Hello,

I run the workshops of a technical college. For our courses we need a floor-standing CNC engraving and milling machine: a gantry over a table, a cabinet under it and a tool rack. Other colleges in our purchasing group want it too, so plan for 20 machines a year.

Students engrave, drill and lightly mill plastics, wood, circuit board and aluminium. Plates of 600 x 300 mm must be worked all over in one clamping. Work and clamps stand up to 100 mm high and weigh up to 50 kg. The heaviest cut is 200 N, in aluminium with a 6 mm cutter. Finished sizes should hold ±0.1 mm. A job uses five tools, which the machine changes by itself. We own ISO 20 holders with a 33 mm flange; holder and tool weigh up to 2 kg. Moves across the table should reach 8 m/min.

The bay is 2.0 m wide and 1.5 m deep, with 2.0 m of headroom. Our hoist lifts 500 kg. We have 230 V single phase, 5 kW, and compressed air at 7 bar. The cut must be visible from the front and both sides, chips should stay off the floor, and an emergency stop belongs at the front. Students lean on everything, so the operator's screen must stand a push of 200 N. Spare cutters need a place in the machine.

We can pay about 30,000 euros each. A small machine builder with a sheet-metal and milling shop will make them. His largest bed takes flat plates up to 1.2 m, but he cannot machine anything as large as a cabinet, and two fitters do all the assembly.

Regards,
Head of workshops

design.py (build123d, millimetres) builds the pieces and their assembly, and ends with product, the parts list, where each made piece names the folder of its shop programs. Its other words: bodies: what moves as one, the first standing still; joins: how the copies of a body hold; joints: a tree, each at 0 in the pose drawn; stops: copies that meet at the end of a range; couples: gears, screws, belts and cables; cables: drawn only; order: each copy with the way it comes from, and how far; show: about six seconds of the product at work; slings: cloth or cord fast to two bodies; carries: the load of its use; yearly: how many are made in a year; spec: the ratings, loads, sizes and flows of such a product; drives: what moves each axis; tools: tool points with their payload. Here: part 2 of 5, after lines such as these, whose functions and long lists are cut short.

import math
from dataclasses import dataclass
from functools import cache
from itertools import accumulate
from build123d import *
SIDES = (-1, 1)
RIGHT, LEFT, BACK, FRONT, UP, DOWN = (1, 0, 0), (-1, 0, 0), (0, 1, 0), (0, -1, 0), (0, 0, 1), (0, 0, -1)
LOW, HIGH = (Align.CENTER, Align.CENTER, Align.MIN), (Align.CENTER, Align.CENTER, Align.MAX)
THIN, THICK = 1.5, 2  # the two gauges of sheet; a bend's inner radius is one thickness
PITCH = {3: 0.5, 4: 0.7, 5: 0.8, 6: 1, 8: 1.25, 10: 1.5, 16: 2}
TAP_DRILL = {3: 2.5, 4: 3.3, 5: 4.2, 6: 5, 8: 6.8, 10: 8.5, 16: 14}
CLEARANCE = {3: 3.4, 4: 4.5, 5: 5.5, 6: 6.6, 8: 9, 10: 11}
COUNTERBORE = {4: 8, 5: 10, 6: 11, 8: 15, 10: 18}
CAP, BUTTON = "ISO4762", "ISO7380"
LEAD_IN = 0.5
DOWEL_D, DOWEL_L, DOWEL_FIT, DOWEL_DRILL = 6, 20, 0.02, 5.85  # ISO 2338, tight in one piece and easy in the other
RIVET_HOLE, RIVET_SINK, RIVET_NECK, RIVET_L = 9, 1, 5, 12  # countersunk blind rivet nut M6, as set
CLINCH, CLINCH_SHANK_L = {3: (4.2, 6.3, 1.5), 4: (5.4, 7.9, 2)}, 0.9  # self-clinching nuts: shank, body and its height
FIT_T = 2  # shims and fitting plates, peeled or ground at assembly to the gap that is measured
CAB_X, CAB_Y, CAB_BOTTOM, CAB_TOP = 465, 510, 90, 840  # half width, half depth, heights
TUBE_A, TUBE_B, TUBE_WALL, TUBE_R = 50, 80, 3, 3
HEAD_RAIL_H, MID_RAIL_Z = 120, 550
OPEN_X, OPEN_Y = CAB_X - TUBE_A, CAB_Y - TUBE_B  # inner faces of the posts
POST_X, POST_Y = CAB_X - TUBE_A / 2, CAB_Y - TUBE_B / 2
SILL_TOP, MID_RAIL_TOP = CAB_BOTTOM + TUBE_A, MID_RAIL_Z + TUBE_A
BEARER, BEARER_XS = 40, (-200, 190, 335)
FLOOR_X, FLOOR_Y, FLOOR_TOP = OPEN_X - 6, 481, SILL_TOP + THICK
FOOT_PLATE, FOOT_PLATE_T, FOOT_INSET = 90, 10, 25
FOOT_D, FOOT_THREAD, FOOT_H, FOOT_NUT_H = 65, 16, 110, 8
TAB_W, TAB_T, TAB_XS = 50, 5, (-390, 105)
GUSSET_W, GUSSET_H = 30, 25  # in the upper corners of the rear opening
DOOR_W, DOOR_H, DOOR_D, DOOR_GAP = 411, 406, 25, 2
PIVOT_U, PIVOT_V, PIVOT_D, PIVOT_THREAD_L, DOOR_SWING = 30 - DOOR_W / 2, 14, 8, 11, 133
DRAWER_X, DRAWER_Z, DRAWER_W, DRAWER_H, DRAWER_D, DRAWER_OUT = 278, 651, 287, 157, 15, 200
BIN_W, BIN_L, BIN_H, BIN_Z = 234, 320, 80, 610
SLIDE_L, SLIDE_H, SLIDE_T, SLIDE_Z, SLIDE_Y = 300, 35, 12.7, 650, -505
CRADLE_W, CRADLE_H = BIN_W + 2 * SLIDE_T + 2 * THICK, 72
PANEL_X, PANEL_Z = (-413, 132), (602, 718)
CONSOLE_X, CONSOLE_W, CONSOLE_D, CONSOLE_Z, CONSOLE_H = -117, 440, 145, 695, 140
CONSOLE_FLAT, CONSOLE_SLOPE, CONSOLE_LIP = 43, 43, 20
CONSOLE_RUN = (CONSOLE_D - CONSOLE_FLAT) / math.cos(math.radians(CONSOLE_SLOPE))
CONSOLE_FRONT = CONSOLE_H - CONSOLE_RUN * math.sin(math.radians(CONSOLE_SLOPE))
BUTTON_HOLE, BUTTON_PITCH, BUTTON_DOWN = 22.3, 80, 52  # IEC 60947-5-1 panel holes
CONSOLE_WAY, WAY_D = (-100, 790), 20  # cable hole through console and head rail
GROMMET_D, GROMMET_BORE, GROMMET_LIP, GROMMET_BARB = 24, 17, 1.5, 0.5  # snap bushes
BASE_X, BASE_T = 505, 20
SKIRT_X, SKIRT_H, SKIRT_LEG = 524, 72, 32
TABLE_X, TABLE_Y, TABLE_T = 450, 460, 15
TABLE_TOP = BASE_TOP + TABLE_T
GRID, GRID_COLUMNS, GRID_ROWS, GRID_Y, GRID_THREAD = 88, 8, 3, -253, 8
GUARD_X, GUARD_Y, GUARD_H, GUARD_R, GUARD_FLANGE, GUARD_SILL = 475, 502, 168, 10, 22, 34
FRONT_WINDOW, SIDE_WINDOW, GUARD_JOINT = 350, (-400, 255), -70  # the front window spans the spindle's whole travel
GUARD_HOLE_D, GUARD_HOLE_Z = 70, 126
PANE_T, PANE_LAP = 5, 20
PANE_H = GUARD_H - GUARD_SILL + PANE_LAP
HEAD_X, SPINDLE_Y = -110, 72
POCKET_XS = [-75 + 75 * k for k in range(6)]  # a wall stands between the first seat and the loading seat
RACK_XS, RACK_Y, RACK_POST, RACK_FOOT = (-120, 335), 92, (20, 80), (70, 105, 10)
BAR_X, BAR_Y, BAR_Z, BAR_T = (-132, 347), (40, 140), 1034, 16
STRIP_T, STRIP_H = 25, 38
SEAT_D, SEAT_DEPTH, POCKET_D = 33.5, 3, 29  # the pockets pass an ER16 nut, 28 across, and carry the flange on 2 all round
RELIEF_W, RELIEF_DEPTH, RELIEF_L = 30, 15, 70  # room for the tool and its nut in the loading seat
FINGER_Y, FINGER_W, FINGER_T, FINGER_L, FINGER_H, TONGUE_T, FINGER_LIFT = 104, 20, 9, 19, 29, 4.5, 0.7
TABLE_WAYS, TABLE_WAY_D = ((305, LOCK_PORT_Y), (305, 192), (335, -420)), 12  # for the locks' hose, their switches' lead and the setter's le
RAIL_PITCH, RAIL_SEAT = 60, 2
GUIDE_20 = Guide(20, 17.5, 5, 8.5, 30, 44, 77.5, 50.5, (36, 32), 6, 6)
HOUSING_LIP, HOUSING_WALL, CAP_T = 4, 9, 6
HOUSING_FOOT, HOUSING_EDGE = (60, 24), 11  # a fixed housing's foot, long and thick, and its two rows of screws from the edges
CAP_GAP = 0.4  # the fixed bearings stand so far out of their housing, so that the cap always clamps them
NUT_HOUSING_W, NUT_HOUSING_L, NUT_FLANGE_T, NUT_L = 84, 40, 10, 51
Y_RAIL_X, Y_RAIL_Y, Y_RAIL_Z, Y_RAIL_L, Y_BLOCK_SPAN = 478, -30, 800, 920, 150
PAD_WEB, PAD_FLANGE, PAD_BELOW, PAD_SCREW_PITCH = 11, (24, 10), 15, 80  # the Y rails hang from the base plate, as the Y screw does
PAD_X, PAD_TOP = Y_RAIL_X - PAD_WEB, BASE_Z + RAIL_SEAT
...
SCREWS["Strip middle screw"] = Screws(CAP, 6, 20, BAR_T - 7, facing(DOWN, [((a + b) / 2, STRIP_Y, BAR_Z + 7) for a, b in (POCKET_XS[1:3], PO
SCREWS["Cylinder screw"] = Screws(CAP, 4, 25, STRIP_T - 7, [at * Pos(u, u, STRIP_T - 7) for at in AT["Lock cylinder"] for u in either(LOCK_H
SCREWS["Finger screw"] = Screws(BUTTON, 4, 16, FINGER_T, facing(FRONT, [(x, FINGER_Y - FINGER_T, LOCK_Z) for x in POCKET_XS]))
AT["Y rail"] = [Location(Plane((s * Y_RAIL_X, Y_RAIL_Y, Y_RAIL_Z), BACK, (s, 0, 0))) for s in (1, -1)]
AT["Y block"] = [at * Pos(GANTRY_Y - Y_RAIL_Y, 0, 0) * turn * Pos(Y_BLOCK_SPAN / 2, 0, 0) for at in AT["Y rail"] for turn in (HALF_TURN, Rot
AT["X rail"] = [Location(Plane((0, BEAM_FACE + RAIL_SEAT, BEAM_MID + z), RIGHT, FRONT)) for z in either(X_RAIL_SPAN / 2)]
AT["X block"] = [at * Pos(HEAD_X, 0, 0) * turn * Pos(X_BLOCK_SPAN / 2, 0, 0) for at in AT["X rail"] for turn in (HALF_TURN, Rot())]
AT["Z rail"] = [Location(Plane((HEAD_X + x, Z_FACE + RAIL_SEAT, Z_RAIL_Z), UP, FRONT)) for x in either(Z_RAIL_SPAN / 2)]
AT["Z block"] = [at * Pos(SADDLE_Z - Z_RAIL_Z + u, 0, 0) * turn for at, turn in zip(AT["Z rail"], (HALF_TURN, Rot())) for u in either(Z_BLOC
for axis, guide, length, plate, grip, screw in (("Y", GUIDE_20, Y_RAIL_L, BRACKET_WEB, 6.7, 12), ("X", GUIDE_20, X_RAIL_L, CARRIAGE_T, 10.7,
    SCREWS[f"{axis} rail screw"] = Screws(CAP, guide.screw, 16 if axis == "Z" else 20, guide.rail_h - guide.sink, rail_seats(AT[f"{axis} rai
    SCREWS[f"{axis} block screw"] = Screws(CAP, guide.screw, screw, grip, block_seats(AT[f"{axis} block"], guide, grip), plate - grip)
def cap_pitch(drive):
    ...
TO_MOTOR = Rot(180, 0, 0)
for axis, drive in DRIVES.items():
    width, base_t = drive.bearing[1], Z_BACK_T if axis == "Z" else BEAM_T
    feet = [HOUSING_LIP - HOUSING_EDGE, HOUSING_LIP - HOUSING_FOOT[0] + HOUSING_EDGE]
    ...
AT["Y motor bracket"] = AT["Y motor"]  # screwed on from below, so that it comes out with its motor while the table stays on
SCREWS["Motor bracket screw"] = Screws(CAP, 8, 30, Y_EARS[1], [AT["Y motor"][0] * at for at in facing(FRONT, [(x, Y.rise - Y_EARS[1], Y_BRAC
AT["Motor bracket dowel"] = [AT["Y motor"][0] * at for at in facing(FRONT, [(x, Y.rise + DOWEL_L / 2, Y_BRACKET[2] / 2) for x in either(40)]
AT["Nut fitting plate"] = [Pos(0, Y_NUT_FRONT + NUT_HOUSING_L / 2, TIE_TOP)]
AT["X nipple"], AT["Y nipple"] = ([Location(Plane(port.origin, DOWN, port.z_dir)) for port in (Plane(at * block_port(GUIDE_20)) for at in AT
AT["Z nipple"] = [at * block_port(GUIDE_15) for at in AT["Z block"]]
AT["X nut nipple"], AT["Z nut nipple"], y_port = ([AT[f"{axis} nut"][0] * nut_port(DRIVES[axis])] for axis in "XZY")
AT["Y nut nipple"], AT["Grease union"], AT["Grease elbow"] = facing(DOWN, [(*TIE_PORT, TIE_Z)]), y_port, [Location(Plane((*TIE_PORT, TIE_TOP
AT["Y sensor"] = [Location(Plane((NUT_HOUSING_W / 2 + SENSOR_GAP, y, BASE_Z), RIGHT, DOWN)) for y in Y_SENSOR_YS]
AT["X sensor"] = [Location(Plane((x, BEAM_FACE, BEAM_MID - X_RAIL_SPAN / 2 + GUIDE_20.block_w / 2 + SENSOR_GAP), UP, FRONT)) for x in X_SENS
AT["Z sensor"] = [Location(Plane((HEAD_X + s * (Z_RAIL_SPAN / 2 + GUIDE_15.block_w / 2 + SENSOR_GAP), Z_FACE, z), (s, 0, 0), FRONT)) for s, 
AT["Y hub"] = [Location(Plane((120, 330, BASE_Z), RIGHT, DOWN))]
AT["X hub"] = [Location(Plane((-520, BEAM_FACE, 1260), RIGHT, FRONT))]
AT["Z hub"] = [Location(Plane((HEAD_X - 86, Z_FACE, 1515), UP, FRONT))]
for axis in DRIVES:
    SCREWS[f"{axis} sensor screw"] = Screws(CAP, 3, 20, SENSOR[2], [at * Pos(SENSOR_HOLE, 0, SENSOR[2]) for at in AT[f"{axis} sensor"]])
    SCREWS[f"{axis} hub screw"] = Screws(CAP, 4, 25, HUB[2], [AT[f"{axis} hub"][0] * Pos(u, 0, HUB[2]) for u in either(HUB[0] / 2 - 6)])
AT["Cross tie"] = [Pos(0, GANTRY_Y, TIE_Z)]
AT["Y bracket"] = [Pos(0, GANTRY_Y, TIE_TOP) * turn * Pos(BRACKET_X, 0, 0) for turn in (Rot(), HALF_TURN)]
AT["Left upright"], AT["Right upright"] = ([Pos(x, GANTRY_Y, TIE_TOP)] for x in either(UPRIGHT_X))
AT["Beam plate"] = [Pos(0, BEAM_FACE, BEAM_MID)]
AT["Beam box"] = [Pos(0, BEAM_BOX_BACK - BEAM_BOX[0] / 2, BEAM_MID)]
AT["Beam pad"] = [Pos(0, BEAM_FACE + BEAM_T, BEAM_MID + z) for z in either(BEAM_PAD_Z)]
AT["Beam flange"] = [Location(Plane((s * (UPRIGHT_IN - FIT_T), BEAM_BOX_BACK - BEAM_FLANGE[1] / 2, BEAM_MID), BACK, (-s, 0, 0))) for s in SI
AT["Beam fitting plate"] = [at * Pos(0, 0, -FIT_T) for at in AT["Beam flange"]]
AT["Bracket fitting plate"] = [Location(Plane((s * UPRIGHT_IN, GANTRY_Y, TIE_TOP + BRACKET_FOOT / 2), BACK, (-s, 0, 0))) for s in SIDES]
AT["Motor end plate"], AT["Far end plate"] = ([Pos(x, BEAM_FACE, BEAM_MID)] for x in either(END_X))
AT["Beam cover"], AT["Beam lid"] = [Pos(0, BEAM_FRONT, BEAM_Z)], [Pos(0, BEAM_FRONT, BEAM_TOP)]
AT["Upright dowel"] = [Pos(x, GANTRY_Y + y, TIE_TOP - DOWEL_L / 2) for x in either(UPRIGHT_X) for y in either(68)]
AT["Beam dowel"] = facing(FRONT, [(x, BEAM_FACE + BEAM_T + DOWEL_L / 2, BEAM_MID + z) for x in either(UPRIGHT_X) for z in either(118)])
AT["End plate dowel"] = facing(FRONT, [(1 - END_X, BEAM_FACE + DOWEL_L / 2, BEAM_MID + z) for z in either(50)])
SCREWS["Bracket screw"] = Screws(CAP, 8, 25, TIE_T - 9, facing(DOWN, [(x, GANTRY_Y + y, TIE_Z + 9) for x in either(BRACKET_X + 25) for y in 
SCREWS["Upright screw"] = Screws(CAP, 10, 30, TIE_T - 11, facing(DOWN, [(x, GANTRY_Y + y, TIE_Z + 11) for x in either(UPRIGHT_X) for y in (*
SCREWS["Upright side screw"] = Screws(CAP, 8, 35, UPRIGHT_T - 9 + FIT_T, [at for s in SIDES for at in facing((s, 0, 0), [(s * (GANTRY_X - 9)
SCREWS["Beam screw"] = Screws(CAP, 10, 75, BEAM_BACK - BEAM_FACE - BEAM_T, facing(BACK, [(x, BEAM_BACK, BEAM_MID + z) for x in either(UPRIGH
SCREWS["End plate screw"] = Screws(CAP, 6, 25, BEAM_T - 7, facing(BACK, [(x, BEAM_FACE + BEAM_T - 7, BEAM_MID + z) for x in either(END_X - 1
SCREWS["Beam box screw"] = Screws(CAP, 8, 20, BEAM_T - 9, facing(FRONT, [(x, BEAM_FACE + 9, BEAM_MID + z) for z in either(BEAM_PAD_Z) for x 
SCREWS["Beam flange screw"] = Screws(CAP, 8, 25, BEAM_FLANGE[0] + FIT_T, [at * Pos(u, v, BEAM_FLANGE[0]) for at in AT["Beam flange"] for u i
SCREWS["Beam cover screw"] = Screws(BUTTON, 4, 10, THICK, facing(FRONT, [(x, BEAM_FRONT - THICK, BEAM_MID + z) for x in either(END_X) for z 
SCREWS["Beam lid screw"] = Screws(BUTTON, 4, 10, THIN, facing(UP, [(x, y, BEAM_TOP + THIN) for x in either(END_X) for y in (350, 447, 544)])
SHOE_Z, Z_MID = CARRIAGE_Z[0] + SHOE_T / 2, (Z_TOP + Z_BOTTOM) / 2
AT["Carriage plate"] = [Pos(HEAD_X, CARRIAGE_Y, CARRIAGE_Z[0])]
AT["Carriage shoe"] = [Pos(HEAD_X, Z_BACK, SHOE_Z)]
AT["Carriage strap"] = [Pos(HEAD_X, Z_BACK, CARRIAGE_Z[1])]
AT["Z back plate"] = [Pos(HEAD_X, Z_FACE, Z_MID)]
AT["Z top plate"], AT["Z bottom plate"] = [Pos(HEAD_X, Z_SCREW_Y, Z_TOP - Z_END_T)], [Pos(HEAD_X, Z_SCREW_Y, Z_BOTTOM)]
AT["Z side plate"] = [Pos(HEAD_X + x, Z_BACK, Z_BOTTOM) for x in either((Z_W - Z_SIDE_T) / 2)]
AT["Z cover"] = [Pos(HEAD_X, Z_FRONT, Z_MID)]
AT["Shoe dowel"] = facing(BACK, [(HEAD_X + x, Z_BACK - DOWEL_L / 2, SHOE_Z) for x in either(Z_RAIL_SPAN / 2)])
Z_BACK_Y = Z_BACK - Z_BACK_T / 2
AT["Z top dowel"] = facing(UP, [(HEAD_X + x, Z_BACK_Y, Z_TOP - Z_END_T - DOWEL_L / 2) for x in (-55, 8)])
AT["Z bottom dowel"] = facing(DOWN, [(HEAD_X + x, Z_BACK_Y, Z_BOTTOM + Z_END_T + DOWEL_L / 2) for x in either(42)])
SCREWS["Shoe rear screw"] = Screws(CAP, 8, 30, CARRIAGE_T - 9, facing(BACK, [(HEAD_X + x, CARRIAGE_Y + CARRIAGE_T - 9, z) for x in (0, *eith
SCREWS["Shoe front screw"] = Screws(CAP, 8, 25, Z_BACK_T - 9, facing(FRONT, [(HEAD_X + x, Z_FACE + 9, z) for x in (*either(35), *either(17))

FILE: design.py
SCREWS["Strap rear screw"] = Screws(CAP, 6, 25, STRAP_T - 7, facing(UP, [(HEAD_X + x, CARRIAGE_Y + CARRIAGE_T / 2, CARRIAGE_Z[1] + STRAP_T - 7) for x in (*either(36), *either(12))]), 7)
SCREWS["Strap front screw"] = Screws(CAP, 6, 20, Z_BACK_T - 7, facing(FRONT, [(HEAD_X + x, Z_FACE + 7, CARRIAGE_Z[1] + STRAP_T / 2) for x in (*either(36), *either(18))]), 7)
SCREWS["Z top screw"] = Screws(CAP, 5, 25, Z_END_T, facing(UP, [(HEAD_X + x, Z_BACK_Y, Z_TOP) for x in (*either(93), *either(42))]))
SCREWS["Z bottom screw"] = Screws(CAP, 5, 16, Z_END_T - 5.5, facing(DOWN, [(HEAD_X + x, Z_BACK_Y, Z_BOTTOM + 5.5) for x in (*either(80), *either(25))]), 5.5)
Z_SIDE_SPOTS = [(Z_BACK_Y, Z_MID + z) for z in (*either(180), *either(60))] + [(Z_FRONT + 20, Z_BOTTOM + Z_END_T / 2)]
SCREWS["Z side screw"] = Screws(BUTTON, 4, 16, Z_SIDE_T, [at for s in SIDES for at in facing((s, 0, 0), [(HEAD_X + s * Z_W / 2, y, z) for y, z in Z_SIDE_SPOTS])])
SCREWS["Z cover screw"] = Screws(BUTTON, 4, 10, THICK, facing(FRONT, [(HEAD_X + x, Z_FRONT - THICK, z) for x in either(54) for z in (Z_BOTTOM + Z_END_T / 2, Z_TOP - Z_END_T / 2)]))

# Slide and spindle
PLATE_Y = CHEEK_Y - PLATE_T
AT["Saddle"] = [Pos(HEAD_X, SADDLE_Y, SADDLE_Z)]
AT["Cheek"] = [Pos(HEAD_X + x, CHEEK_Y, CHEEK_Z) for x in either(CHEEK_X)]
AT["Slide plate"] = [Pos(HEAD_X, PLATE_Y, PLATE_Z[0])]
AT["Spindle adapter"] = [Pos(HEAD_X, PLATE_Y - ADAPTER_T, ADAPTER_Z[0])]
AT["Spindle body"] = AT["Spindle nose"] = AT["Spindle shaft"] = AT["Tool holder"][:1]
AT["Hood front"] = [Pos(HEAD_X, HOOD_FRONT, HOOD_Z)]
AT["Hood side"] = [AT["Hood front"][0] * Pos(x, 0, 0) for x in either((HOOD_W - THIN) / 2)]
CHEEK_SPOTS, REAR_DOWELS, FRONT_DOWELS = ([(HEAD_X + x, CHEEK_Z + z) for x in either(CHEEK_X) for z in zs] for zs in ((0, *either(34)), either(17), either(20)))
AT["Saddle dowel"] = facing(FRONT, [(x, SADDLE_Y + DOWEL_L / 2, z) for x, z in REAR_DOWELS])
AT["Slide plate dowel"] = facing(BACK, [(x, CHEEK_Y - DOWEL_L / 2, z) for x, z in FRONT_DOWELS])
AT["Adapter dowel"] = facing(FRONT, [(HEAD_X + x, PLATE_Y + DOWEL_L / 2, z) for x, z in zip(either(66), (1210, 1280))])
AT["Spindle dowel"] = facing(FRONT, [(HEAD_X, PLATE_Y - ADAPTER_T + DOWEL_L / 2, z) for z in SPINDLE_DOWEL_ZS])
SCREWS["Cheek screw"] = Screws(CAP, 6, 25, SADDLE_T, facing(BACK, [(x, SADDLE_Y + SADDLE_T, z) for x, z in CHEEK_SPOTS]))
SCREWS["Slide plate screw"] = Screws(CAP, 6, 25, PLATE_T, facing(FRONT, [(x, PLATE_Y, z) for x, z in CHEEK_SPOTS]))
SCREWS["Adapter screw"] = Screws(CAP, 8, 35, ADAPTER_T, facing(FRONT, [(HEAD_X + x, PLATE_Y - ADAPTER_T, z) for x in either(66) for z in (1175, 1245, 1315)]))
SCREWS["Spindle screw"] = Screws(CAP, 8, 25, ADAPTER_T - 9, facing(BACK, [(HEAD_X + x, PLATE_Y - 9, z) for x in either(30) for z in (1240, 1310)]), 9)
SCREWS["Hood screw"] = Screws(BUTTON, 4, 10, THIN, [at for s in SIDES for at in facing((s, 0, 0), [(HEAD_X + s * HOOD_W / 2, PLATE_Y + PLATE_T / 2, z) for z in (1160, 1295)])])

# Arm and control box
PENDANT_MID, PENDANT_FRONT = PENDANT_Z + PENDANT_W / 2, PENDANT_Y - PENDANT_D
AT["Arm flange"] = [Pos(CAB_X, -POST_Y, ARM_Z)]
AT["Arm tube"] = AT["Arm riser"] = [Pos(ARM_X, -POST_Y, ARM_Z)]
AT["Arm cap"] = [Pos(ARM_X, -POST_Y, PENDANT_Z - ARM_CAP_T)]
AT["Control box bottom"], AT["Control box shell"], AT["Control box top"] = ([Pos(ARM_X, PENDANT_Y, PENDANT_Z + z)] for z in (0, THICK, PENDANT_W - THICK))
AT["Control box face"] = [Pos(ARM_X + 0.3, PENDANT_FRONT - 2 * THIN, PENDANT_MID + 0.3)]
AT["Panel computer"] = [AT["Control box face"][0] * Location(Plane((0, THIN, SCREEN_UP), LEFT, BACK))]
AT["Screen stud"] = [AT["Panel computer"][0] * Pos(u, v, 0) for u in either(SCREEN_STUDS[0] / 2) for v in either(SCREEN_STUDS[1] / 2)]
AT["Screen nut"] = [at * Pos(0, 0, EAR_T) for at in AT["Screen stud"]]
SCREWS["Arm screw"] = Screws(CAP, 10, 16, TUBE_WALL, facing(LEFT, [(CAB_X - TUBE_WALL, y - POST_Y, ARM_Z + 20) for y in either(24)]))
SCREWS["Control box screw"] = Screws(BUTTON, 6, 10, THICK, facing(UP, [(ARM_X + x, y - POST_Y, PENDANT_Z + THICK) for x in either(48) for y in either(48)]))
SCREWS["Face screw"] = Screws(BUTTON, 4, 8, THIN, facing(LEFT, [(ARM_X - PENDANT_W / 2 - THIN, PENDANT_FRONT + 9, PENDANT_MID + z) for z in either(160)])
                              + facing(DOWN, [(ARM_X + x, PENDANT_FRONT + 9, PENDANT_Z - THIN) for x in either(160)]))

# Electrical box and air box
AT["Electrical box"] = AT["Electrical box bottom"] = [Pos(EBOX_X[1], EBOX_MID, FLOOR_TOP)]
AT["Electrical box top"] = [Pos(EBOX_X[1], EBOX_MID, EBOX_TOP - THICK)]
AT["Electrical box rim"] = AT["Lid gasket"] = [Location(Plane((EBOX_X[0], EBOX_MID, FLOOR_TOP + EBOX_H / 2), FRONT, LEFT))]
AT["Electrical box lid"] = [AT["Lid gasket"][0] * Pos(0, 0, GASKET_T)]
AT["Backplate"] = [Location(Plane((EBOX_X[1] - THICK - BOSS_H - BACKPLATE_T, EBOX_MID, FLOOR_TOP + EBOX_H / 2), FRONT, LEFT))]
AT["Backplate boss"] = [AT["Backplate"][0] * Pos(u, v, -BACKPLATE_T - BOSS_H) for u in either(BACKPLATE[0] / 2 - 9) for v in either(BACKPLATE[1] / 2 - 9)]
AT["DIN rail"] = [AT["Backplate"][0] * Pos(*DIN_RAIL_AT)]
RAIL_WIDTHS = [RAIL_GEAR[name][0] for name in RAIL_ROW]
for name, width, edge in zip(RAIL_ROW, RAIL_WIDTHS, accumulate(RAIL_WIDTHS)):
    AT.setdefault(name, []).append(AT["DIN rail"][0] * Pos(edge - (width + sum(RAIL_WIDTHS)) / 2, 0))
AT["Cable entry"] = [Pos(ENTRY_X, ENTRY_Y, EBOX_TOP)]
ENTRY_YS = [ENTRY_PITCH * (k - (len(ENTRY_DS) - 1) / 2) for k in range(len(ENTRY_DS))]
AT["Isolator"], AT["Mains inlet"] = ([AT["Switch plate"][0] * Pos(z - sum(SWITCH_Z) / 2, 0)] for z in (ISOLATOR_Z, INLET_Z))
AT["Isolator knob"] = [AT["Isolator"][0] * Pos(0, 0, ISOLATOR_CASE[2])]
AT["Filter"] = [AT["Electrical box lid"][0] * Pos(*at, THIN) for at in FILTER_AT]  # the fan blows in through the lower one
AT["Fan"] = [AT["Filter"][0] * Pos(0, 0, -THIN) * TO_MOTOR]
FAN_SPOTS = [Pos(u, v) for u in either(FAN_HOLES / 2) for v in either(FAN_HOLES / 2)]
AT["Relay board"] = [AT["Backplate"][0] * Pos(*BOARD_AT, STANDOFF_H)]
AT["Standoff"] = [AT["Backplate"][0] * Pos(BOARD_AT[0] + u, BOARD_AT[1] + v, -BACKPLATE_T) for u in either(BOARD_HOLES[0] / 2) for v in either(BOARD_HOLES[1] / 2)]
AT["Air box"] = AT["Air box end"] = [Pos(ABOX_X[1], sum(ABOX_Y) / 2, FLOOR_TOP)]
AT["Air box top"] = [AT["Air box"][0] * Pos(0, 0, ABOX_H - THICK)]
AIR_WALL = Location(Plane((sum(ABOX_X) / 2, ABOX_Y[0] + THICK, FLOOR_TOP + ABOX_H / 2), LEFT, BACK))
AT["Cable trough"] = [Pos(TROUGH_X, 0, MID_RAIL_Z - THICK)]
for table, wall, screws in ((GEAR, AT["Backplate"][0], "Gear screw"), (AIR_GEAR, AIR_WALL, "Air gear screw")):
    for name, (spots, size) in table.items():
        AT[name] = [wall * Pos(u, v, 0) * Rot(0, 0, GEAR_TURN.get(name, 0)) for u, v in spots]
    SCREWS[screws] = Screws(CAP, 4, 8, EAR_T, [at * Pos(0, v, EAR_T) for name, (spots, size) in table.items() for at in AT[name] for v in either((size[1] + EAR) / 2)])
SCREWS["Box foot screw"] = Screws(BUTTON, 6, 16, 2 * THICK, facing(UP, [(x, y, FLOOR_TOP + THICK) for x in BEARER_XS[1:] for y in (EBOX_Y[0] - 14, EBOX_Y[1] + 14, ABOX_Y[0] - 14, ABOX_Y[1] + 14)]))
SCREWS["Backplate screw"] = Screws(BUTTON, 6, 12, BACKPLATE_T, [at * Pos(0, 0, BOSS_H + BACKPLATE_T) for at in AT["Backplate boss"]])
SCREWS["DIN rail screw"] = Screws(BUTTON, 4, 6, DIN_RAIL_T, [AT["DIN rail"][0] * Pos(u, 0, DIN_RAIL_T) for u in (0, *either(DIN_RAIL[0] / 2 - 15))])
LID_U, LID_V = EBOX_L / 2 - EBOX_RIM / 2, EBOX_H / 2 - THICK - EBOX_RIM / 2 + 1
SCREWS["Box lid screw"] = Screws(BUTTON, 4, 10, THIN + GASKET_T, [AT["Electrical box lid"][0] * Pos(u * LID_U, v * LID_V, THIN) for u in (-1, -1 / 3, 1 / 3, 1) for v in (-1, 0, 1) if v or abs(u) == 1])
SCREWS["Entry screw"] = Screws(CAP, 4, 16, 12, [AT["Cable entry"][0] * Pos(0, y, 12) for y in either(ENTRY_YS[-1] + ENTRY_PITCH)])
SCREWS["Board screw"] = Screws(BUTTON, 3, 6, BOARD_T, [at * Pos(0, 0, BACKPLATE_T + STANDOFF_H + BOARD_T) for at in AT["Standoff"]])
SCREWS["Fan screw"], SCREWS["Filter screw"] = (Screws(BUTTON, 4, 12, EAR_T + THIN, [at * spot * Pos(0, 0, EAR_T) for spot in FAN_SPOTS]) for at in AT["Filter"])
SCREWS["Inlet screw"] = Screws(BUTTON, 4, 10, INLET_T, [AT["Mains inlet"][0] * Pos(u, v, INLET_T) for u in either(INLET_HOLES / 2) for v in either(INLET_HOLES / 2)])
SCREWS["Isolator screw"] = Screws(BUTTON, 4, 8, EAR_T, [AT["Isolator"][0] * Pos(u, v, EAR_T) for u in either((ISOLATOR_CASE[0] + EAR) / 2) for v in either(30)])
SCREWS["Trough screw"] = Screws(BUTTON, 6, 16, THICK, facing(DOWN, [(TROUGH_X + x, y, MID_RAIL_Z - THICK) for x in either(40) for y in either(OPEN_Y + 15)]))
AT["Air inlet"] = [AT["Air regulator"][0] * facing(RIGHT, [(AIR_GEAR["Air regulator"][1][0] / 2, 30, 15)])[0]]

# Earth points, each masked before coating, with a serrated washer that bites the bare metal: backplate, frame (two), gantry, the box and its lid
AT["Earth boss"] = [Location(Plane((sum(EARTH_XS) / 2, -OPEN_Y, MID_RAIL_Z + TUBE_A / 2), RIGHT, BACK))]
AT["Earth washer"] = [AT["Backplate"][0] * Pos(*LUG_AT), *(Location(Plane((x, EARTH_BOSS[2] - OPEN_Y, MID_RAIL_Z + TUBE_A / 2), DOWN, BACK)) for x in EARTH_XS),
                      Location(Plane((-440, LOOM_Y - 70, TIE_Z), RIGHT, DOWN)), AT["Electrical box"][0] * Location(Plane((-200, EBOX_L / 2 - THICK, 40), RIGHT, FRONT)),
                      AT["Electrical box lid"][0] * Pos(20, -140) * TO_MOTOR]
AT["Earth lug"] = [at * Pos(0, 0, LUG_WASHER_T) for at in AT["Earth washer"]]
SCREWS["Earth screw"] = Screws(BUTTON, 4, 10, LUG_T + LUG_WASHER_T, [at * Pos(0, 0, LUG_T) for at in AT["Earth lug"]])

# Grommets and a sleeve where cables pass through the tubes' walls
AT["Rail grommet"] = (facing(FRONT, [(CONSOLE_WAY[0], -CAB_Y, CONSOLE_WAY[1])])
                      + facing(BACK, [(CONSOLE_WAY[0], TUBE_A - CAB_Y, CONSOLE_WAY[1]), *((x, -OPEN_Y, MID_RAIL_Z + TUBE_A / 2) for x in (ARM_WAY_X, *FEED_XS))]))
AT["Arm sleeve"] = facing(RIGHT, [(OPEN_X, -POST_Y, ARM_WAY_Z)])


def clip_reach(d):
    return d / 2 + 8


# The two cable chains, each with its inner width, its way out of the loop, its length, and its fixed and moving foot; and the clips between them
ARM_FOOT_Z = SHELF_Z + 2 * (X_CHAIN_R + LOOM_RISE)
AT["Chain shelf"], AT["Chain arm"] = [Pos(0, BEAM_BOX_BACK, SHELF_Z)], [Pos(HEAD_X, Z_BACK, CHAIN_ARM_Z)]
SCREWS["Chain shelf screw"] = Screws(BUTTON, 5, 10, THICK, facing(BACK, [(sum(SHELF_X) / 2 + x, BEAM_BOX_BACK + THICK, BEAM_MID - BEAM_PAD_Z) for x in (*either(435), *either(145))]))
SCREWS["Chain arm screw"] = Screws(CAP, 6, 16, CHAIN_ARM_T, facing(BACK, [(HEAD_X + x, Z_BACK + CHAIN_ARM_T, CHAIN_ARM_TOP - 14) for x in (-72, -40, 0)]))
CHAINS = {"Y chain": (LOOM_W, BACK, Y_CHAIN_L, [Location(Plane((TROUGH_X, y, z), RIGHT, way)) for y, z, way in zip(Y_CHAIN_YS, (MID_RAIL_Z, TIE_Z), (UP, DOWN))]),
          "X chain": (HEAD_LOOM_W, LEFT, X_CHAIN_L, [Location(Plane((X_CHAIN_X + x, X_CHAIN_Y, z), BACK, way)) for x, z, way in ((0, SHELF_Z, UP), (HEAD_X, ARM_FOOT_Z, DOWN))])}
SLANT = Location(Plane((-GANTRY_X, LOOM_Y, LOOM_KNEE), FRONT, LEFT)) * Rot(0, 0, 90 - LOOM_SLANT)  # on the upright's outer face, y along its crank
FLAT_CLIPS = {"Loom clip": LOOM_W, "Shelf clip": HEAD_LOOM_W}
AT["Loom clip"] = [Location(Plane((-330, LOOM_Y, TIE_Z), BACK, DOWN)), Location(Plane((-GANTRY_X, LOOM_Y, 860), BACK, LEFT)), SLANT * Pos(0, 155)]
AT["Shelf clip"] = [Location(Plane((SHELF_X[0] + 40, X_CHAIN_Y, SHELF_Z), BACK, UP)), Pos(HEAD_X + CHAIN_ARM_LOOM + 10, 505, CHAIN_ARM_Z + CHAIN_ARM_T)]
AT["Head clip"] = [Location(Plane((HEAD_X + Z_WAY_X, 250, Z_TOP - Z_END_T), RIGHT, DOWN)), Location(Plane((HEAD_X - CHEEK_X + CHEEK_T / 2, Z_LOOP_Y, 1320), BACK, RIGHT))]

SCREWS["Head clip screw"] = Screws(BUTTON, 4, 8, 2 * CLIP_T, [at * Pos(clip_reach(Z_LOOM_D), 0, 2 * CLIP_T) for at in AT["Head clip"]])
for name, width in FLAT_CLIPS.items():
    SCREWS[f"{name} screw"] = Screws(CAP, 4, 30 if name == "Loom clip" else 25, 2 * LOOM_RISE, [at * Pos(u, 0, 2 * LOOM_RISE) for at in AT[name] for u in either(clip_reach(width) - 2)])
for name, (width, way, length, feet) in CHAINS.items():
    AT[name] = [Location(Plane((feet[0] * Pos(0, 0, LOOM_RISE)).position, way, UP))]
    SCREWS[f"{name} screw"] = Screws(BUTTON, 4, 10, 2 * CLIP_T, [at * Pos(u, 0, 2 * CLIP_T) for at in feet for u in either(clip_reach(width))])


def chain_loop(name):
    """A chain's radius, and the centre of its loop from its fixed foot."""
    width, way, length, feet = CHAINS[name]
    end = (AT[name][0].inverse() * feet[1] * Pos(0, 0, LOOM_RISE)).position
    r = end.Z / 2
    return r, (end.X + math.pi * r - length) / 2


def before_wall(screws, *owners):
    """A rivet nut for each screw of a set, and the copy whose wall it is set in; none where the owner is None."""
    return [(owner, at * Pos(0, 0, -SCREWS[screws].grip)) for owner, at in zip(owners, SCREWS[screws].seats) if owner]


def behind_wall(screws, wall, *owners):
    """A clinch nut for each screw of a set, and the copy whose sheet it is pressed into."""
    return [(owner, at * Pos(0, 0, -wall) * Rot(180, 0, 0)) for owner, at in before_wall(screws, *owners)]


# Walls of tube and sheet that are thinner than the screw take nuts
SET_NUTS = {
    "Rivet nut": [*before_wall("Base screw", *4 * ["Top side rail-1"], *4 * ["Top side rail-2"], *2 * ["Front head rail-1", "Rear head rail-1"]),
                  *before_wall("Console screw", *4 * ["Front head rail-1"]), *before_wall("Cradle screw", *4 * ["Front mid rail-1"]),
                  *before_wall("Trough screw", *2 * ["Front mid rail-1", "Rear mid rail-1"]), *before_wall("Floor screw", *3 * ["Floor bearer-1"]),
                  *before_wall("Box foot screw", *3 * ["Floor bearer-2"], "Rear sill-1", *3 * ["Floor bearer-3"], "Rear sill-1"),
                  *zip(2 * ["Front sill-1"] + 2 * ["Rear sill-1"], AT["Low pivot"]), *zip(2 * ["Front mid rail-1"] + 2 * ["Rear mid rail-1"], AT["Top pivot"])],
    "Clinch nut": [*behind_wall("Face screw", THICK, *2 * ["Control box shell-1"], *2 * ["Control box bottom-1"]), *behind_wall("Box lid screw", THICK, *10 * ["Electrical box rim-1"]),
                   *behind_wall("Filter screw", 0, *4 * ["Electrical box lid-1"]), *behind_wall("Entry screw", THICK, *2 * ["Electrical box top-1"]),
                   *behind_wall("Earth screw", THICK, *4 * [None], "Electrical box-1"), *behind_wall("Earth screw", THIN, *5 * [None], "Electrical box lid-1"),
                   *behind_wall("Air gear screw", THICK, *8 * ["Air box-1"]), *behind_wall("Y chain screw", THICK, *2 * ["Cable trough-1"]),
                   *behind_wall("X chain screw", THICK, *2 * ["Chain shelf-1"]), *behind_wall("Shelf clip screw", THICK, *2 * ["Chain shelf-1"])],
    "Small clinch nut": behind_wall("Console lid screw", THIN, *4 * ["Console-1"]),
}
AT.update({name: [at for _, at in nuts] for name, nuts in SET_NUTS.items()})

# ---------------------------------------------------------------- features that many pieces share

def block(x, y, z, mode=Mode.ADD):
    """A box between two values on each axis."""
    with Locations((sum(x) / 2, sum(y) / 2, sum(z) / 2)):
        Box(abs(x[1] - x[0]), abs(y[1] - y[0]), abs(z[1] - z[0]), mode=mode)


def barrel(d, z, places=(Location(),), mode=Mode.ADD):
    """A cylinder between two heights, along the z of each place."""
    with Locations(*[at * Pos(0, 0, sum(z) / 2) for at in places]):
        Cylinder(d / 2, abs(z[1] - z[0]), mode=mode)


def bore(d, z, places=(Location(),)):
    barrel(d, z, places, Mode.SUBTRACT)


def seat(d, mouth, end, place=Location()):
    """An H7 bore for a bearing, a nut or a motor's pilot, with a lead-in at its mouth."""
    bore(d, (mouth, end), [place])
    with Locations(place * Pos(0, 0, mouth) * Rot(0 if end > mouth else 180, 0, 0)):
        Cone(d / 2 + LEAD_IN, d / 2, LEAD_IN, align=LOW, mode=Mode.SUBTRACT)


def drilled(d, top, bottom, places):
    """A blind hole with the drill's point under it."""
    bore(d, (bottom, top), places)
    point = d / 2 / math.tan(math.radians(70))
    with Locations(*[at * Pos(0, 0, bottom) for at in places]):
        Cone(0, d / 2, point, align=HIGH, mode=Mode.SUBTRACT)


def threaded(d, top, tip, places):
    """A blind tapped hole for a screw that ends at tip."""
    bottom = math.floor(tip - 1.6 * PITCH[d])
    bore(d, (bottom, top), places)
    drilled(TAP_DRILL[d], bottom, bottom - math.ceil(3 * PITCH[d]), places)


def seen_from(piece, places):
    """Places of the machine, in the coordinates of the piece's first copy."""
    return [AT[piece][0].inverse() * at for at in places]


def clear(piece, *sets):
    """Clearance holes, with their counterbores, for these sets of screws."""
    for screws in map(SCREWS.get, sets):
        seats = seen_from(piece, screws.seats)
        bore(CLEARANCE[screws.d], (-screws.grip, 0), seats)
        if screws.sink:
            bore(COUNTERBORE[screws.d], (0, screws.sink), seats)


def tap(piece, *sets, through=0):
    """Tapped holes for these sets of screws: blind, or through a wall so thick."""
    for screws in map(SCREWS.get, sets):
        seats = seen_from(piece, screws.seats)
        if through:
            bore(screws.d, (-screws.grip - through, -screws.grip), seats)
        else:
            threaded(screws.d, -screws.grip, -screws.length, seats)


def nut_seats(piece, wall=TUBE_WALL):
    """The holes for the rivet nuts and clinch nuts that are set in this piece."""
    for name, d in (("Rivet nut", RIVET_HOLE), ("Clinch nut", CLINCH[4][0]), ("Small clinch nut", CLINCH[3][0])):
        places = seen_from(piece, [at for owner, at in SET_NUTS[name] if owner == f"{piece}-1"])
        if places:
            bore(d, (-wall, 0), places)
        if places and name == "Rivet nut":
            with Locations(*places):
                Cone(d / 2, d / 2 + RIVET_SINK, RIVET_SINK, align=HIGH, mode=Mode.SUBTRACT)


def dowel_seat(piece, dowels):
    """Blind reamed holes in which the dowels' upper halves are an easy fit."""
    places = [at * TO_MOTOR for at in seen_from(piece, AT[dowels])]
    bore(DOWEL_D + DOWEL_FIT, (-DOWEL_L - 2, -DOWEL_L / 2), places)
    drilled(DOWEL_DRILL, -DOWEL_L - 2, -DOWEL_L - 4, places)


def dowel_pass(piece, dowels, through):
    """The same, through a plate."""
    bore(DOWEL_D + DOWEL_FIT, (DOWEL_L / 2, DOWEL_L / 2 + through), seen_from(piece, AT[dowels]))


def dowel_press(piece, dowels, through=0, which=slice(None)):
    """Reamed holes into which the dowels' lower halves are pressed: blind, or through a plate so thick."""
    places = seen_from(piece, AT[dowels][which])
    bore(DOWEL_D - DOWEL_FIT, (DOWEL_L / 2 - through if through else -2, DOWEL_L / 2), places)
    if not through:
        drilled(DOWEL_DRILL, -2, -4, places)


def bent(points, t, radii=None):
    """The section of bent sheet. The points lie on one face; the metal is to the left of them."""
    points = [Vector(*p) for p in points]
    ways = [(b - a).normalized() for a, b in zip(points, points[1:])]
    lefts = [Vector(-w.Y, w.X) for w in ways]
    shifts = [lefts[0], *((a + b) / (1 + a.dot(b)) for a, b in zip(lefts, lefts[1:])), lefts[-1]]
    other = [p + s * t for p, s in zip(points, shifts)]
    turns = [(a.cross(b).Z > 0, r) for a, b, r in zip(ways, ways[1:], radii or [t] * len(ways))]
    with BuildSketch() as section:
        with BuildLine():
            FilletPolyline(*points, radius=[r + t * left for left, r in turns])
            FilletPolyline(*other, radius=[r + t * (not left) for left, r in turns])
            Line(points[0], other[0])
            Line(points[-1], other[-1])
        make_face()
    return section.sketch


def fold(axis, span, points, t, radii=None):
    """Bent sheet that runs along an axis; its points are (y, z), (x, z) or (x, y)."""
    plane, way = {"x": (Plane.YZ, 1), "y": (Plane.XZ, -1), "z": (Plane.XY, 1)}[axis]
    extrude(plane.offset(way * span[0]) * bent(points, t, radii), amount=span[1] - span[0], dir=plane.z_dir * way)


def pan(w, h, depth, t):
    """A sheet with four edges folded toward +y, its face on y = 0, and the corners closed to a seam."""
    fold("z", either(h / 2 - 2 * t), [(-w / 2, depth), (-w / 2, 0), (w / 2, 0), (w / 2, depth)], t)
    fold("x", either(w / 2 - 2 * t), [(depth, h / 2), (0, h / 2), (0, -h / 2), (depth, -h / 2)], t)
    for s in SIDES:
        block((s * (w / 2 - t), s * w / 2), (3 * t, depth), either(h / 2))
        block(either(w / 2 - t - 0.4), (3 * t, depth), (s * (h / 2 - t), s * h / 2))


def tube(plane, size, span, wall=TUBE_WALL):
    """Rectangular hollow section, square to the plane."""
    with BuildSketch(plane.offset(span[0])) as section:
        RectangleRounded(*size, wall)
        Rectangle(size[0] - 2 * wall, size[1] - 2 * wall, mode=Mode.SUBTRACT)
    extrude(section.sketch, amount=span[1] - span[0], dir=plane.z_dir)


def window(plane, size, r, span, spots=((0, 0),)):
    with BuildSketch(plane.offset(span[0])) as outline:
        with Locations(*spots):
            RectangleRounded(*size, r)
    extrude(outline.sketch, amount=span[1] - span[0], dir=plane.z_dir, mode=Mode.SUBTRACT)


def vent(way, point):
    """Lets the air out of a tube as its last seam is welded"""
    bore(4.5, (-2 * TUBE_WALL, 0), facing(way, [point]))


# ---------------------------------------------------------------- cabinet frame

def make_post():
    with BuildPart() as post:
        tube(Plane.XY, (TUBE_A, TUBE_B), (0, CAB_TOP - CAB_BOTTOM))
    return post.part

def make_arm_post():
    with BuildPart() as post:
        tube(Plane.XY, (TUBE_A, TUBE_B), (0, CAB_TOP - CAB_BOTTOM))
        clear("Arm post", "Arm screw")
        bore(19, (0, TUBE_A), seen_from("Arm post", SCREWS["Arm screw"].seats))  # the screws go in through the inner wall
        bore(WAY_D, either(TUBE_A), facing(RIGHT, [(0, 0, ARM_WAY_Z - CAB_BOTTOM)]))
    return post.part


def make_low_side_rail():
    with BuildPart() as rail:
        tube(Plane.XZ, (TUBE_A, TUBE_B), either(OPEN_Y))
        vent(DOWN, (0, 0, -TUBE_B / 2))
    return rail.part


def make_top_side_rail():
    with BuildPart() as rail:
        tube(Plane.XZ, (TUBE_A, TUBE_B), either(OPEN_Y))
        nut_seats("Top side rail")
    return rail.part


def make_sill(name):
    with BuildPart() as sill:
        tube(Plane.YZ, (TUBE_B, TUBE_A), either(OPEN_X))
        nut_seats(name)
        tap(name, "Catch screw", through=TUBE_WALL)
    return sill.part


def make_front_sill():
    return make_sill("Front sill")


def make_rear_sill():
    return make_sill("Rear sill")


def make_mid_rail(name):
    with BuildPart() as rail:
        tube(Plane.YZ, (TUBE_B, TUBE_A), either(OPEN_X))
        nut_seats(name)
        tap(name, "Top catch screw", through=TUBE_WALL)
        if name == "Front mid rail":
            bore(WAY_D, (0, TUBE_B), facing(BACK, [(x, 0, 0) for x in (ARM_WAY_X, *FEED_XS)]))  # the panel's cable and the mains feed run inside it
    return rail.part


def make_front_mid_rail():
    return make_mid_rail("Front mid rail")


def make_rear_mid_rail():
    return make_mid_rail("Rear mid rail")


def make_front_head_rail():
    with BuildPart() as rail:
        tube(Plane.YZ, (TUBE_A, HEAD_RAIL_H), either(OPEN_X))
        nut_seats("Front head rail")
        bore(WAY_D, either(TUBE_A), facing(BACK, [(CONSOLE_WAY[0], 0, CONSOLE_WAY[1] - CAB_TOP + HEAD_RAIL_H / 2)]))
    return rail.part


def make_rear_head_rail():
    with BuildPart() as rail:
        tube(Plane.YZ, (TUBE_A, TUBE_B), either(OPEN_X))
        nut_seats("Rear head rail")
    return rail.part


def make_floor_bearer():
    with BuildPart() as bearer:
        tube(Plane.XZ, (BEARER, BEARER), either(OPEN_Y))
        nut_seats("Floor bearer")
    return bearer.part


def make_panel_tab():
    with BuildPart() as tab:
        block(either(TAB_W / 2), (0, TAB_T), (0, CAB_TOP - HEAD_RAIL_H - MID_RAIL_TOP))
        tap("Panel tab", "Panel screw", through=TAB_T)
    return tab.part


def make_gusset():
    with BuildPart() as gusset:
        block(either(GUSSET_W / 2), (0, TAB_T), (-GUSSET_H, 0))
    return gusset.part


def make_earth_boss():
    with BuildPart() as boss:
        with BuildSketch():
            RectangleRounded(*EARTH_BOSS[:2], 3)
        extrude(amount=EARTH_BOSS[2])
        tap("Earth boss", "Earth screw", through=EARTH_BOSS[2])
    return boss.part


def make_foot_plate():
    with BuildPart() as plate:
        with BuildSketch():
            with Locations((FOOT_PLATE / 2 - FOOT_INSET, FOOT_PLATE / 2 - FOOT_INSET)):
                RectangleRounded(FOOT_PLATE, FOOT_PLATE, TUBE_R)
        extrude(amount=FOOT_PLATE_T)
        bore(FOOT_THREAD, (0, FOOT_PLATE_T))
    return plate.part


def make_switch_plate():
    with BuildPart() as plate:
        block(either((SWITCH_Z[1] - SWITCH_Z[0]) / 2), either((SWITCH_Y[1] - SWITCH_Y[0]) / 2), (-SWITCH_T, 0))
        bore(WAY_D, (-SWITCH_T, 0), seen_from("Switch plate", AT["Isolator"]))
        tap("Switch plate", "Isolator screw", "Inlet screw", through=SWITCH_T)
    return plate.part


def make_floor():
    with BuildPart() as floor:
        with BuildSketch():
            RectangleRounded(2 * FLOOR_X, 2 * FLOOR_Y, 5)
        extrude(amount=THICK)
        clear("Floor", "Catch screw", "Floor screw", "Box foot screw")
    return floor.part


# ---------------------------------------------------------------- doors, drawer, console

def make_door():
    with BuildPart() as door:
        pan(DOOR_W, DOOR_H, DOOR_D, THIN)
        bore(PIVOT_D + 0.3, either(DOOR_H), [Pos(PIVOT_U, PIVOT_V, 0)])
        clear("Door", "Door handle screw")
    return door.part


def make_drawer_front():
    with BuildPart() as front:
        pan(DRAWER_W, DRAWER_H, DRAWER_D, THIN)
        clear("Drawer front", "Drawer handle screw")
    return front.part


def make_drawer_bin():
    half = BIN_W / 2
    with BuildPart() as tray:
        fold("y", (0, BIN_L - 2 * THIN), [(-half, BIN_H), (-half, 0), (half, 0), (half, BIN_H)], THIN)
        fold("x", either(half - 2 * THIN), [(0, 0), (BIN_L, 0), (BIN_L, BIN_H)], THIN)
        clear("Drawer bin", "Runner screw")
    return tray.part


def make_drawer_cradle():
    half = CRADLE_W / 2
    with BuildPart() as cradle:
        fold("y", (0, SLIDE_L), [(-half, CRADLE_H), (-half, 0), (half, 0), (half, CRADLE_H)], THICK)
        clear("Drawer cradle", "Channel screw", "Cradle screw")
    return cradle.part


def make_front_panel():
    with BuildPart() as panel:
        with BuildSketch(Plane.XZ):
            RectangleRounded(PANEL_X[1] - PANEL_X[0], PANEL_Z[1] - PANEL_Z[0], 2)
        extrude(amount=-THICK)
        clear("Front panel", "Panel screw")
    return panel.part


def make_console():  # its four upright seams are welded shut, so that the sides carry it; they are drawn open
    half, t = CONSOLE_W / 2, THIN
    under = [(SLOPE * Pos(0, -run, -3 * t)).position for run in (0, CONSOLE_RUN - 3)]  # where the lips' bends start
    with BuildPart() as console:
        fold("x", either(half - 2 * t), [(-CONSOLE_D, CONSOLE_FRONT - 2 * t), (-CONSOLE_D, 0), (0, 0), (0, CONSOLE_H - t - 0.3)], t)
        fold("y", (2 * t - CONSOLE_D, -2 * t), [(-half, 3 * t), (-half, 0), (half, 0), (half, 3 * t)], t)
        for s in SIDES:
            with BuildSketch(Plane.YZ.offset(s * half)):
                Polygon((-0.2, 3 * t), (-0.2, CONSOLE_H - t - 0.3), (under[0].Y + 3, CONSOLE_H - t - 0.3), (under[0].Y, under[0].Z), (under[1].Y, under[1].Z), (0.2 - CONSOLE_D, under[1].Z - 6), (0.2 - CONSOLE_D, 3 * t), align=None)
            extrude(amount=t, dir=(-s, 0, 0))
            lip = [(half, -5 * t), (half, -t), (half - CONSOLE_LIP, -t)] if s > 0 else [(CONSOLE_LIP - half, -t), (-half, -t), (-half, -5 * t)]
            extrude(SLOPE * (Plane.XZ.offset(6) * bent(lip, t)), amount=CONSOLE_RUN - 16, dir=Plane(SLOPE).y_dir * -1)
        clear("Console", "Console screw")
        nut_seats("Console", t)
        bore(GROMMET_D + 4, either(2 * t), facing(BACK, [(CONSOLE_WAY[0] - CONSOLE_X, 0, CONSOLE_WAY[1] - CONSOLE_Z)]))
    return console.part


def make_console_lid():
    with BuildPart() as lid:
        fold("x", either(CONSOLE_W / 2), [(-0.2, CONSOLE_H), (-CONSOLE_FLAT, CONSOLE_H), (-CONSOLE_D, CONSOLE_FRONT)], THIN)
        bore(BUTTON_HOLE, (-THIN, 0), BUTTON_SEATS)
        clear("Console lid", "Console lid screw")
    return lid.part


# ---------------------------------------------------------------- base plate, table, guard

def make_base_plate():
    with BuildPart() as plate:
        Box(2 * BASE_X, 2 * CAB_Y, BASE_T, align=LOW)
        seat_w = PAD_FLANGE[0] + 1
        window(Plane.XY, (seat_w, Y_RAIL_L + 20), 8, (0, RAIL_SEAT), [(x, Y_RAIL_Y) for x in either(PAD_X + seat_w / 2)])  # each rail pad bears on its seat's inner flank
        clear("Base plate", "Base screw", "Y housing screw")
        tap("Base plate", "Table screw", "Guard screw", "Skirt screw", "Motor bracket screw", "Y sensor screw", "Y hub screw", through=BASE_T)
        tap("Base plate", "Rail pad screw")
        dowel_press("Base plate", "Y housing dowel", BASE_T)
        dowel_press("Base plate", "Motor bracket dowel", BASE_T)
        bore(TABLE_WAY_D, (0, BASE_T), [Pos(*way) for way in TABLE_WAYS])
    return plate.part


def make_rail_pad():
    length, top = either(Y_RAIL_L / 2), PAD_TOP - Y_RAIL_Z
    with BuildPart() as pad:
        block((-PAD_WEB, 0), length, (-PAD_BELOW, top))
        block((0, RAIL_SEAT), length, (-PAD_BELOW, -GUIDE_20.size / 2))  # the shoulder that the rail bears on
        block((0, PAD_FLANGE[0] - PAD_WEB), length, (top - PAD_FLANGE[1], top))
        clear("Rail pad", "Rail pad screw")
        tap("Rail pad", "Y rail screw", through=PAD_WEB)
    return pad.part


def make_skirt():
    with BuildPart() as skirt:
        fold("y", either(CAB_Y), [(0, -SKIRT_H), (0, 0), (-SKIRT_LEG, 0)], THIN)
        clear("Skirt", "Skirt screw")
    return skirt.part


def make_table():
    with BuildPart() as table:
        Box(2 * TABLE_X, 2 * TABLE_Y, TABLE_T, align=LOW)
        with Locations((0, GRID_Y, TABLE_T)):
            with GridLocations(GRID, GRID, GRID_COLUMNS, GRID_ROWS):
                Hole(GRID_THREAD / 2)
        clear("Table", "Table screw")
        tap("Table", "Rack foot screw", "Setter screw", through=TABLE_T)
        bore(TABLE_WAY_D, (0, TABLE_T), [Pos(*way) for way in TABLE_WAYS])
    return table.part


def make_guard(name, s):
    """Half of the splash guard: s is -1 at the front and 1 at the rear."""
    t, y, joint, corner = THICK, s * GUARD_Y, GUARD_JOINT + s * 0.25, GUARD_R + 3 * THICK
    with BuildPart() as guard:
        fold("z", (2 * t, GUARD_H), [(s * GUARD_X, joint), (s * GUARD_X, y), (-s * GUARD_X, y), (-s * GUARD_X, joint)], t, (GUARD_R, GUARD_R))
        fold("x", either(GUARD_X - GUARD_FLANGE - 4), [(y - s * GUARD_FLANGE, 0), (y, 0), (y, 4 * t)][::s], t)
        for k in SIDES:
            fold("y", sorted((joint, y - s * (GUARD_FLANGE + 4))), [(k * (GUARD_X - GUARD_FLANGE), 0), (k * GUARD_X, 0), (k * GUARD_X, 4 * t)][::k], t)
        window(Plane.YZ, (SIDE_WINDOW[1] - SIDE_WINDOW[0], 2 * GUARD_H), 4, either(2 * GUARD_X), [(sum(SIDE_WINDOW) / 2, GUARD_SILL + GUARD_H)])
        if s < 0:
            window(Plane.XZ, (2 * FRONT_WINDOW, 2 * GUARD_H), 4, (GUARD_Y - corner, GUARD_Y), [(0, GUARD_SILL + GUARD_H)])
        else:
            bore(GUARD_HOLE_D, (0, corner), facing(FRONT, [(0, GUARD_Y, GUARD_HOLE_Z)]))  # takes an extraction hose
        clear(name, "Guard screw", "Pane screw")
    return guard.part


def make_front_guard():
    return make_guard("Front guard", -1)


def make_rear_guard():
    return make_guard("Rear guard", 1)


def make_pane(name, length):
    with BuildPart() as pane:
        with BuildSketch():
            RectangleRounded(length, PANE_H, 3)
        extrude(amount=PANE_T)
        clear(name, "Pane screw")
    return pane.part


def make_front_pane():
    return make_pane("Front pane", FRONT_PANE_L)


def make_side_pane():
    return make_pane("Side pane", SIDE_PANE_L)


# ---------------------------------------------------------------- tool rack

def make_rack_foot():
    with BuildPart() as foot:
        with BuildSketch():
            RectangleRounded(*RACK_FOOT[:2], 3)
        extrude(amount=RACK_FOOT[2])
        clear("Rack foot", "Rack post screw", "Rack foot screw")
    return foot.part


def make_rack_post(name):
    height = BAR_Z - TABLE_TOP - RACK_FOOT[2]
    with BuildPart() as post:
        Box(*RACK_POST, height, align=LOW)
        if name == "Left rack post":
            window(Plane.YZ, (RELIEF_W, 2 * RELIEF_L), 6, (RACK_POST[0] / 2 - RELIEF_DEPTH, RACK_POST[0]), [(SPINDLE_Y - RACK_Y, height)])
        tap(name, "Rack post screw", "Rack bar screw", "Rack strip screw")
    return post.part


def make_left_rack_post():
    return make_rack_post("Left rack post")


def make_right_rack_post():
    return make_rack_post("Right rack post")


def make_rack_bar():
    pockets = [Pos(x - sum(BAR_X) / 2, SPINDLE_Y - sum(BAR_Y) / 2, BAR_T) for x in (HEAD_X, *POCKET_XS)]
    with BuildPart() as bar:
        Box(BAR_X[1] - BAR_X[0], BAR_Y[1] - BAR_Y[0], BAR_T, align=LOW)
        bore(POCKET_D, (-BAR_T, 0), pockets)
        bore(SEAT_D, (-SEAT_DEPTH, 0), pockets)
        clear("Rack bar", "Rack bar screw", "Rack strip screw", "Strip middle screw")
    return bar.part


def make_rack_strip():
    with BuildPart() as strip:
        Box(BAR_X[1] - BAR_X[0], STRIP_T, STRIP_H, align=LOW)
        bore(9, (0, STRIP_T), seen_from("Rack strip", AT["Lock cylinder"]))
        clear("Rack strip", "Rack strip screw", "Cylinder screw")
        tap("Rack strip", "Strip middle screw")
    return strip.part


def make_lock_finger():
    with BuildPart() as finger:
        block(either(FINGER_W / 2), (-FINGER_T, 0), (0, FINGER_H))
        block(either(FINGER_W / 2), (-FINGER_L, 0), (0, TONGUE_T))  # the tongue enters the holder's groove
        clear("Lock finger", "Finger screw")
    return finger.part


# ---------------------------------------------------------------- ball screw drives

def make_fixed_housing(axis):
    drive, name = DRIVES[axis], f"{axis} fixed housing"
    outside, width = drive.bearing
    with BuildPart() as housing:
        block(either(drive.housing_w / 2), (-outside / 2 - HOUSING_WALL, drive.rise), (CAP_GAP - 2 * width, HOUSING_LIP))
        block(either(drive.housing_w / 2), (drive.rise - HOUSING_FOOT[1], drive.rise), (HOUSING_LIP - HOUSING_FOOT[0], HOUSING_LIP))  # the foot takes the thrust's moment
        seat(outside, CAP_GAP - 2 * width, 0)
        bore(outside - 4, (0, HOUSING_LIP))
        threaded(6, 0, -10, [Pos(0, drive.buffer_y, HOUSING_LIP)])
        tap(name, f"{axis} housing screw", f"{axis} cap screw")
        dowel_seat(name, f"{axis} housing dowel")
    return housing.part


def make_tail_housing(axis):
    drive, name = DRIVES[axis], f"{axis} tail housing"
    length = HOUSING_LIP + drive.tail[1]
    with BuildPart() as housing:
        block(either(drive.housing_w / 2), (-drive.tail_bearing[0] / 2 - HOUSING_WALL, drive.rise), (0, length))
        seat(drive.tail_bearing[0], 0, length)  # the outer ring floats in it
        bore(6, (0, length), [Pos(0, drive.buffer_y)])
        tap(name, f"{axis} housing screw")
        dowel_seat(name, f"{axis} housing dowel")
    return housing.part


def make_bearing_cap(axis):
    drive = DRIVES[axis]
    with BuildPart() as cap:
        with BuildSketch():
            RectangleRounded(2 * cap_pitch(drive) + 14, 2 * cap_pitch(drive) + 14, 5)
        extrude(amount=CAP_T)
        bore(drive.bearing[0] - 4, (0, CAP_T))
        clear(f"{axis} bearing cap", f"{axis} cap screw")
    return cap.part


def inner_ring_d(journal):
    return {10: 15.1, 12: 17.1, 15: 20.4, 20: 27}[journal]


def make_spacer(axis):
    journal, length, thread = DRIVES[axis].journal
    with BuildPart() as spacer:
        Cylinder(math.floor(inner_ring_d(journal)) / 2, length - thread + 1 - 2 * DRIVES[axis].bearing[1], align=LOW)
        chamfer(edges().filter_by(GeomType.CIRCLE), 0.3)
        Hole((journal + 0.25) / 2)
    return spacer.part


def make_nut_housing(axis):
    drive, name = DRIVES[axis], f"{axis} nut housing"
    with BuildPart() as housing:
        block(either(NUT_HOUSING_W / 2), drive.nut_y, (0, NUT_HOUSING_L))
        seat(drive.nut[0], 0, NUT_HOUSING_L)
        tap(name, f"{axis} nut screw")
        (tap if axis == "Y" else clear)(name, f"{axis} carrier screw")
    return housing.part


def make_y_motor_bracket():
    width, below, thickness = Y_BRACKET
    with BuildPart() as bracket:
        with BuildSketch():
            with Locations((0, Y.rise)):
                Rectangle(width, below + Y.rise, align=(Align.CENTER, Align.MAX))
                Rectangle(*Y_EARS, align=(Align.CENTER, Align.MAX))
            fillet([vertices().sort_by_distance((x, Y.rise - Y_EARS[1], 0))[0] for x in either(width / 2)], 8)
        extrude(amount=thickness)
        seat(Y.servo.pilot, 0, thickness)
        tap("Y motor bracket", "Y motor screw", through=thickness)
        clear("Y motor bracket", "Motor bracket screw")
        dowel_seat("Y motor bracket", "Motor bracket dowel")
    return bracket.part


# ---------------------------------------------------------------- gantry

def make_cross_tie():
    with BuildPart() as tie:
        Box(2 * GANTRY_X, GANTRY_L, TIE_T, align=LOW)
        clear("Cross tie", "Bracket screw", "Upright screw", "Y carrier screw")
        tap("Cross tie", "Loom clip screw", "Y chain screw", "Earth screw")
        bore(6, (-TIE_T, 0), seen_from("Cross tie", AT["Grease elbow"]))  # tapped from end to end
        dowel_press("Cross tie", "Upright dowel", TIE_T)
    return tie.part


def make_y_bracket():
    reach = UPRIGHT_IN - FIT_T - BRACKET_X
    with BuildPart() as bracket:
        block((0, reach), either(GANTRY_L / 2), (0, BRACKET_FOOT))
        block((0, BRACKET_WEB), either(GANTRY_L / 2), (0, BRACKET_H))
        clear("Y bracket", "Y block screw")
        tap("Y bracket", "Bracket screw", through=BRACKET_FOOT)
        tap("Y bracket", "Upright side screw")
    return bracket.part


FITTING_PLATES = {"Bracket fitting plate": ((GANTRY_L - 30, BRACKET_FOOT), "Upright side screw"), "Beam fitting plate": (BEAM_FLANGE[1:], "Beam flange screw"),
                  "Nut fitting plate": ((NUT_HOUSING_W, NUT_HOUSING_L), "Y carrier screw")}


def make_fitting_plate(name, stock=0):  # stock: what each face has before it is ground
    size, screws = FITTING_PLATES[name]
    with BuildPart() as plate:
        with BuildSketch(Plane.XY.offset(-stock)):
            RectangleRounded(*size, 3)
        extrude(amount=FIT_T + 2 * stock)
        bore(CLEARANCE[SCREWS[screws].d], either(2 * SCREWS[screws].grip), seen_from(name, SCREWS[screws].seats))
    return plate.part
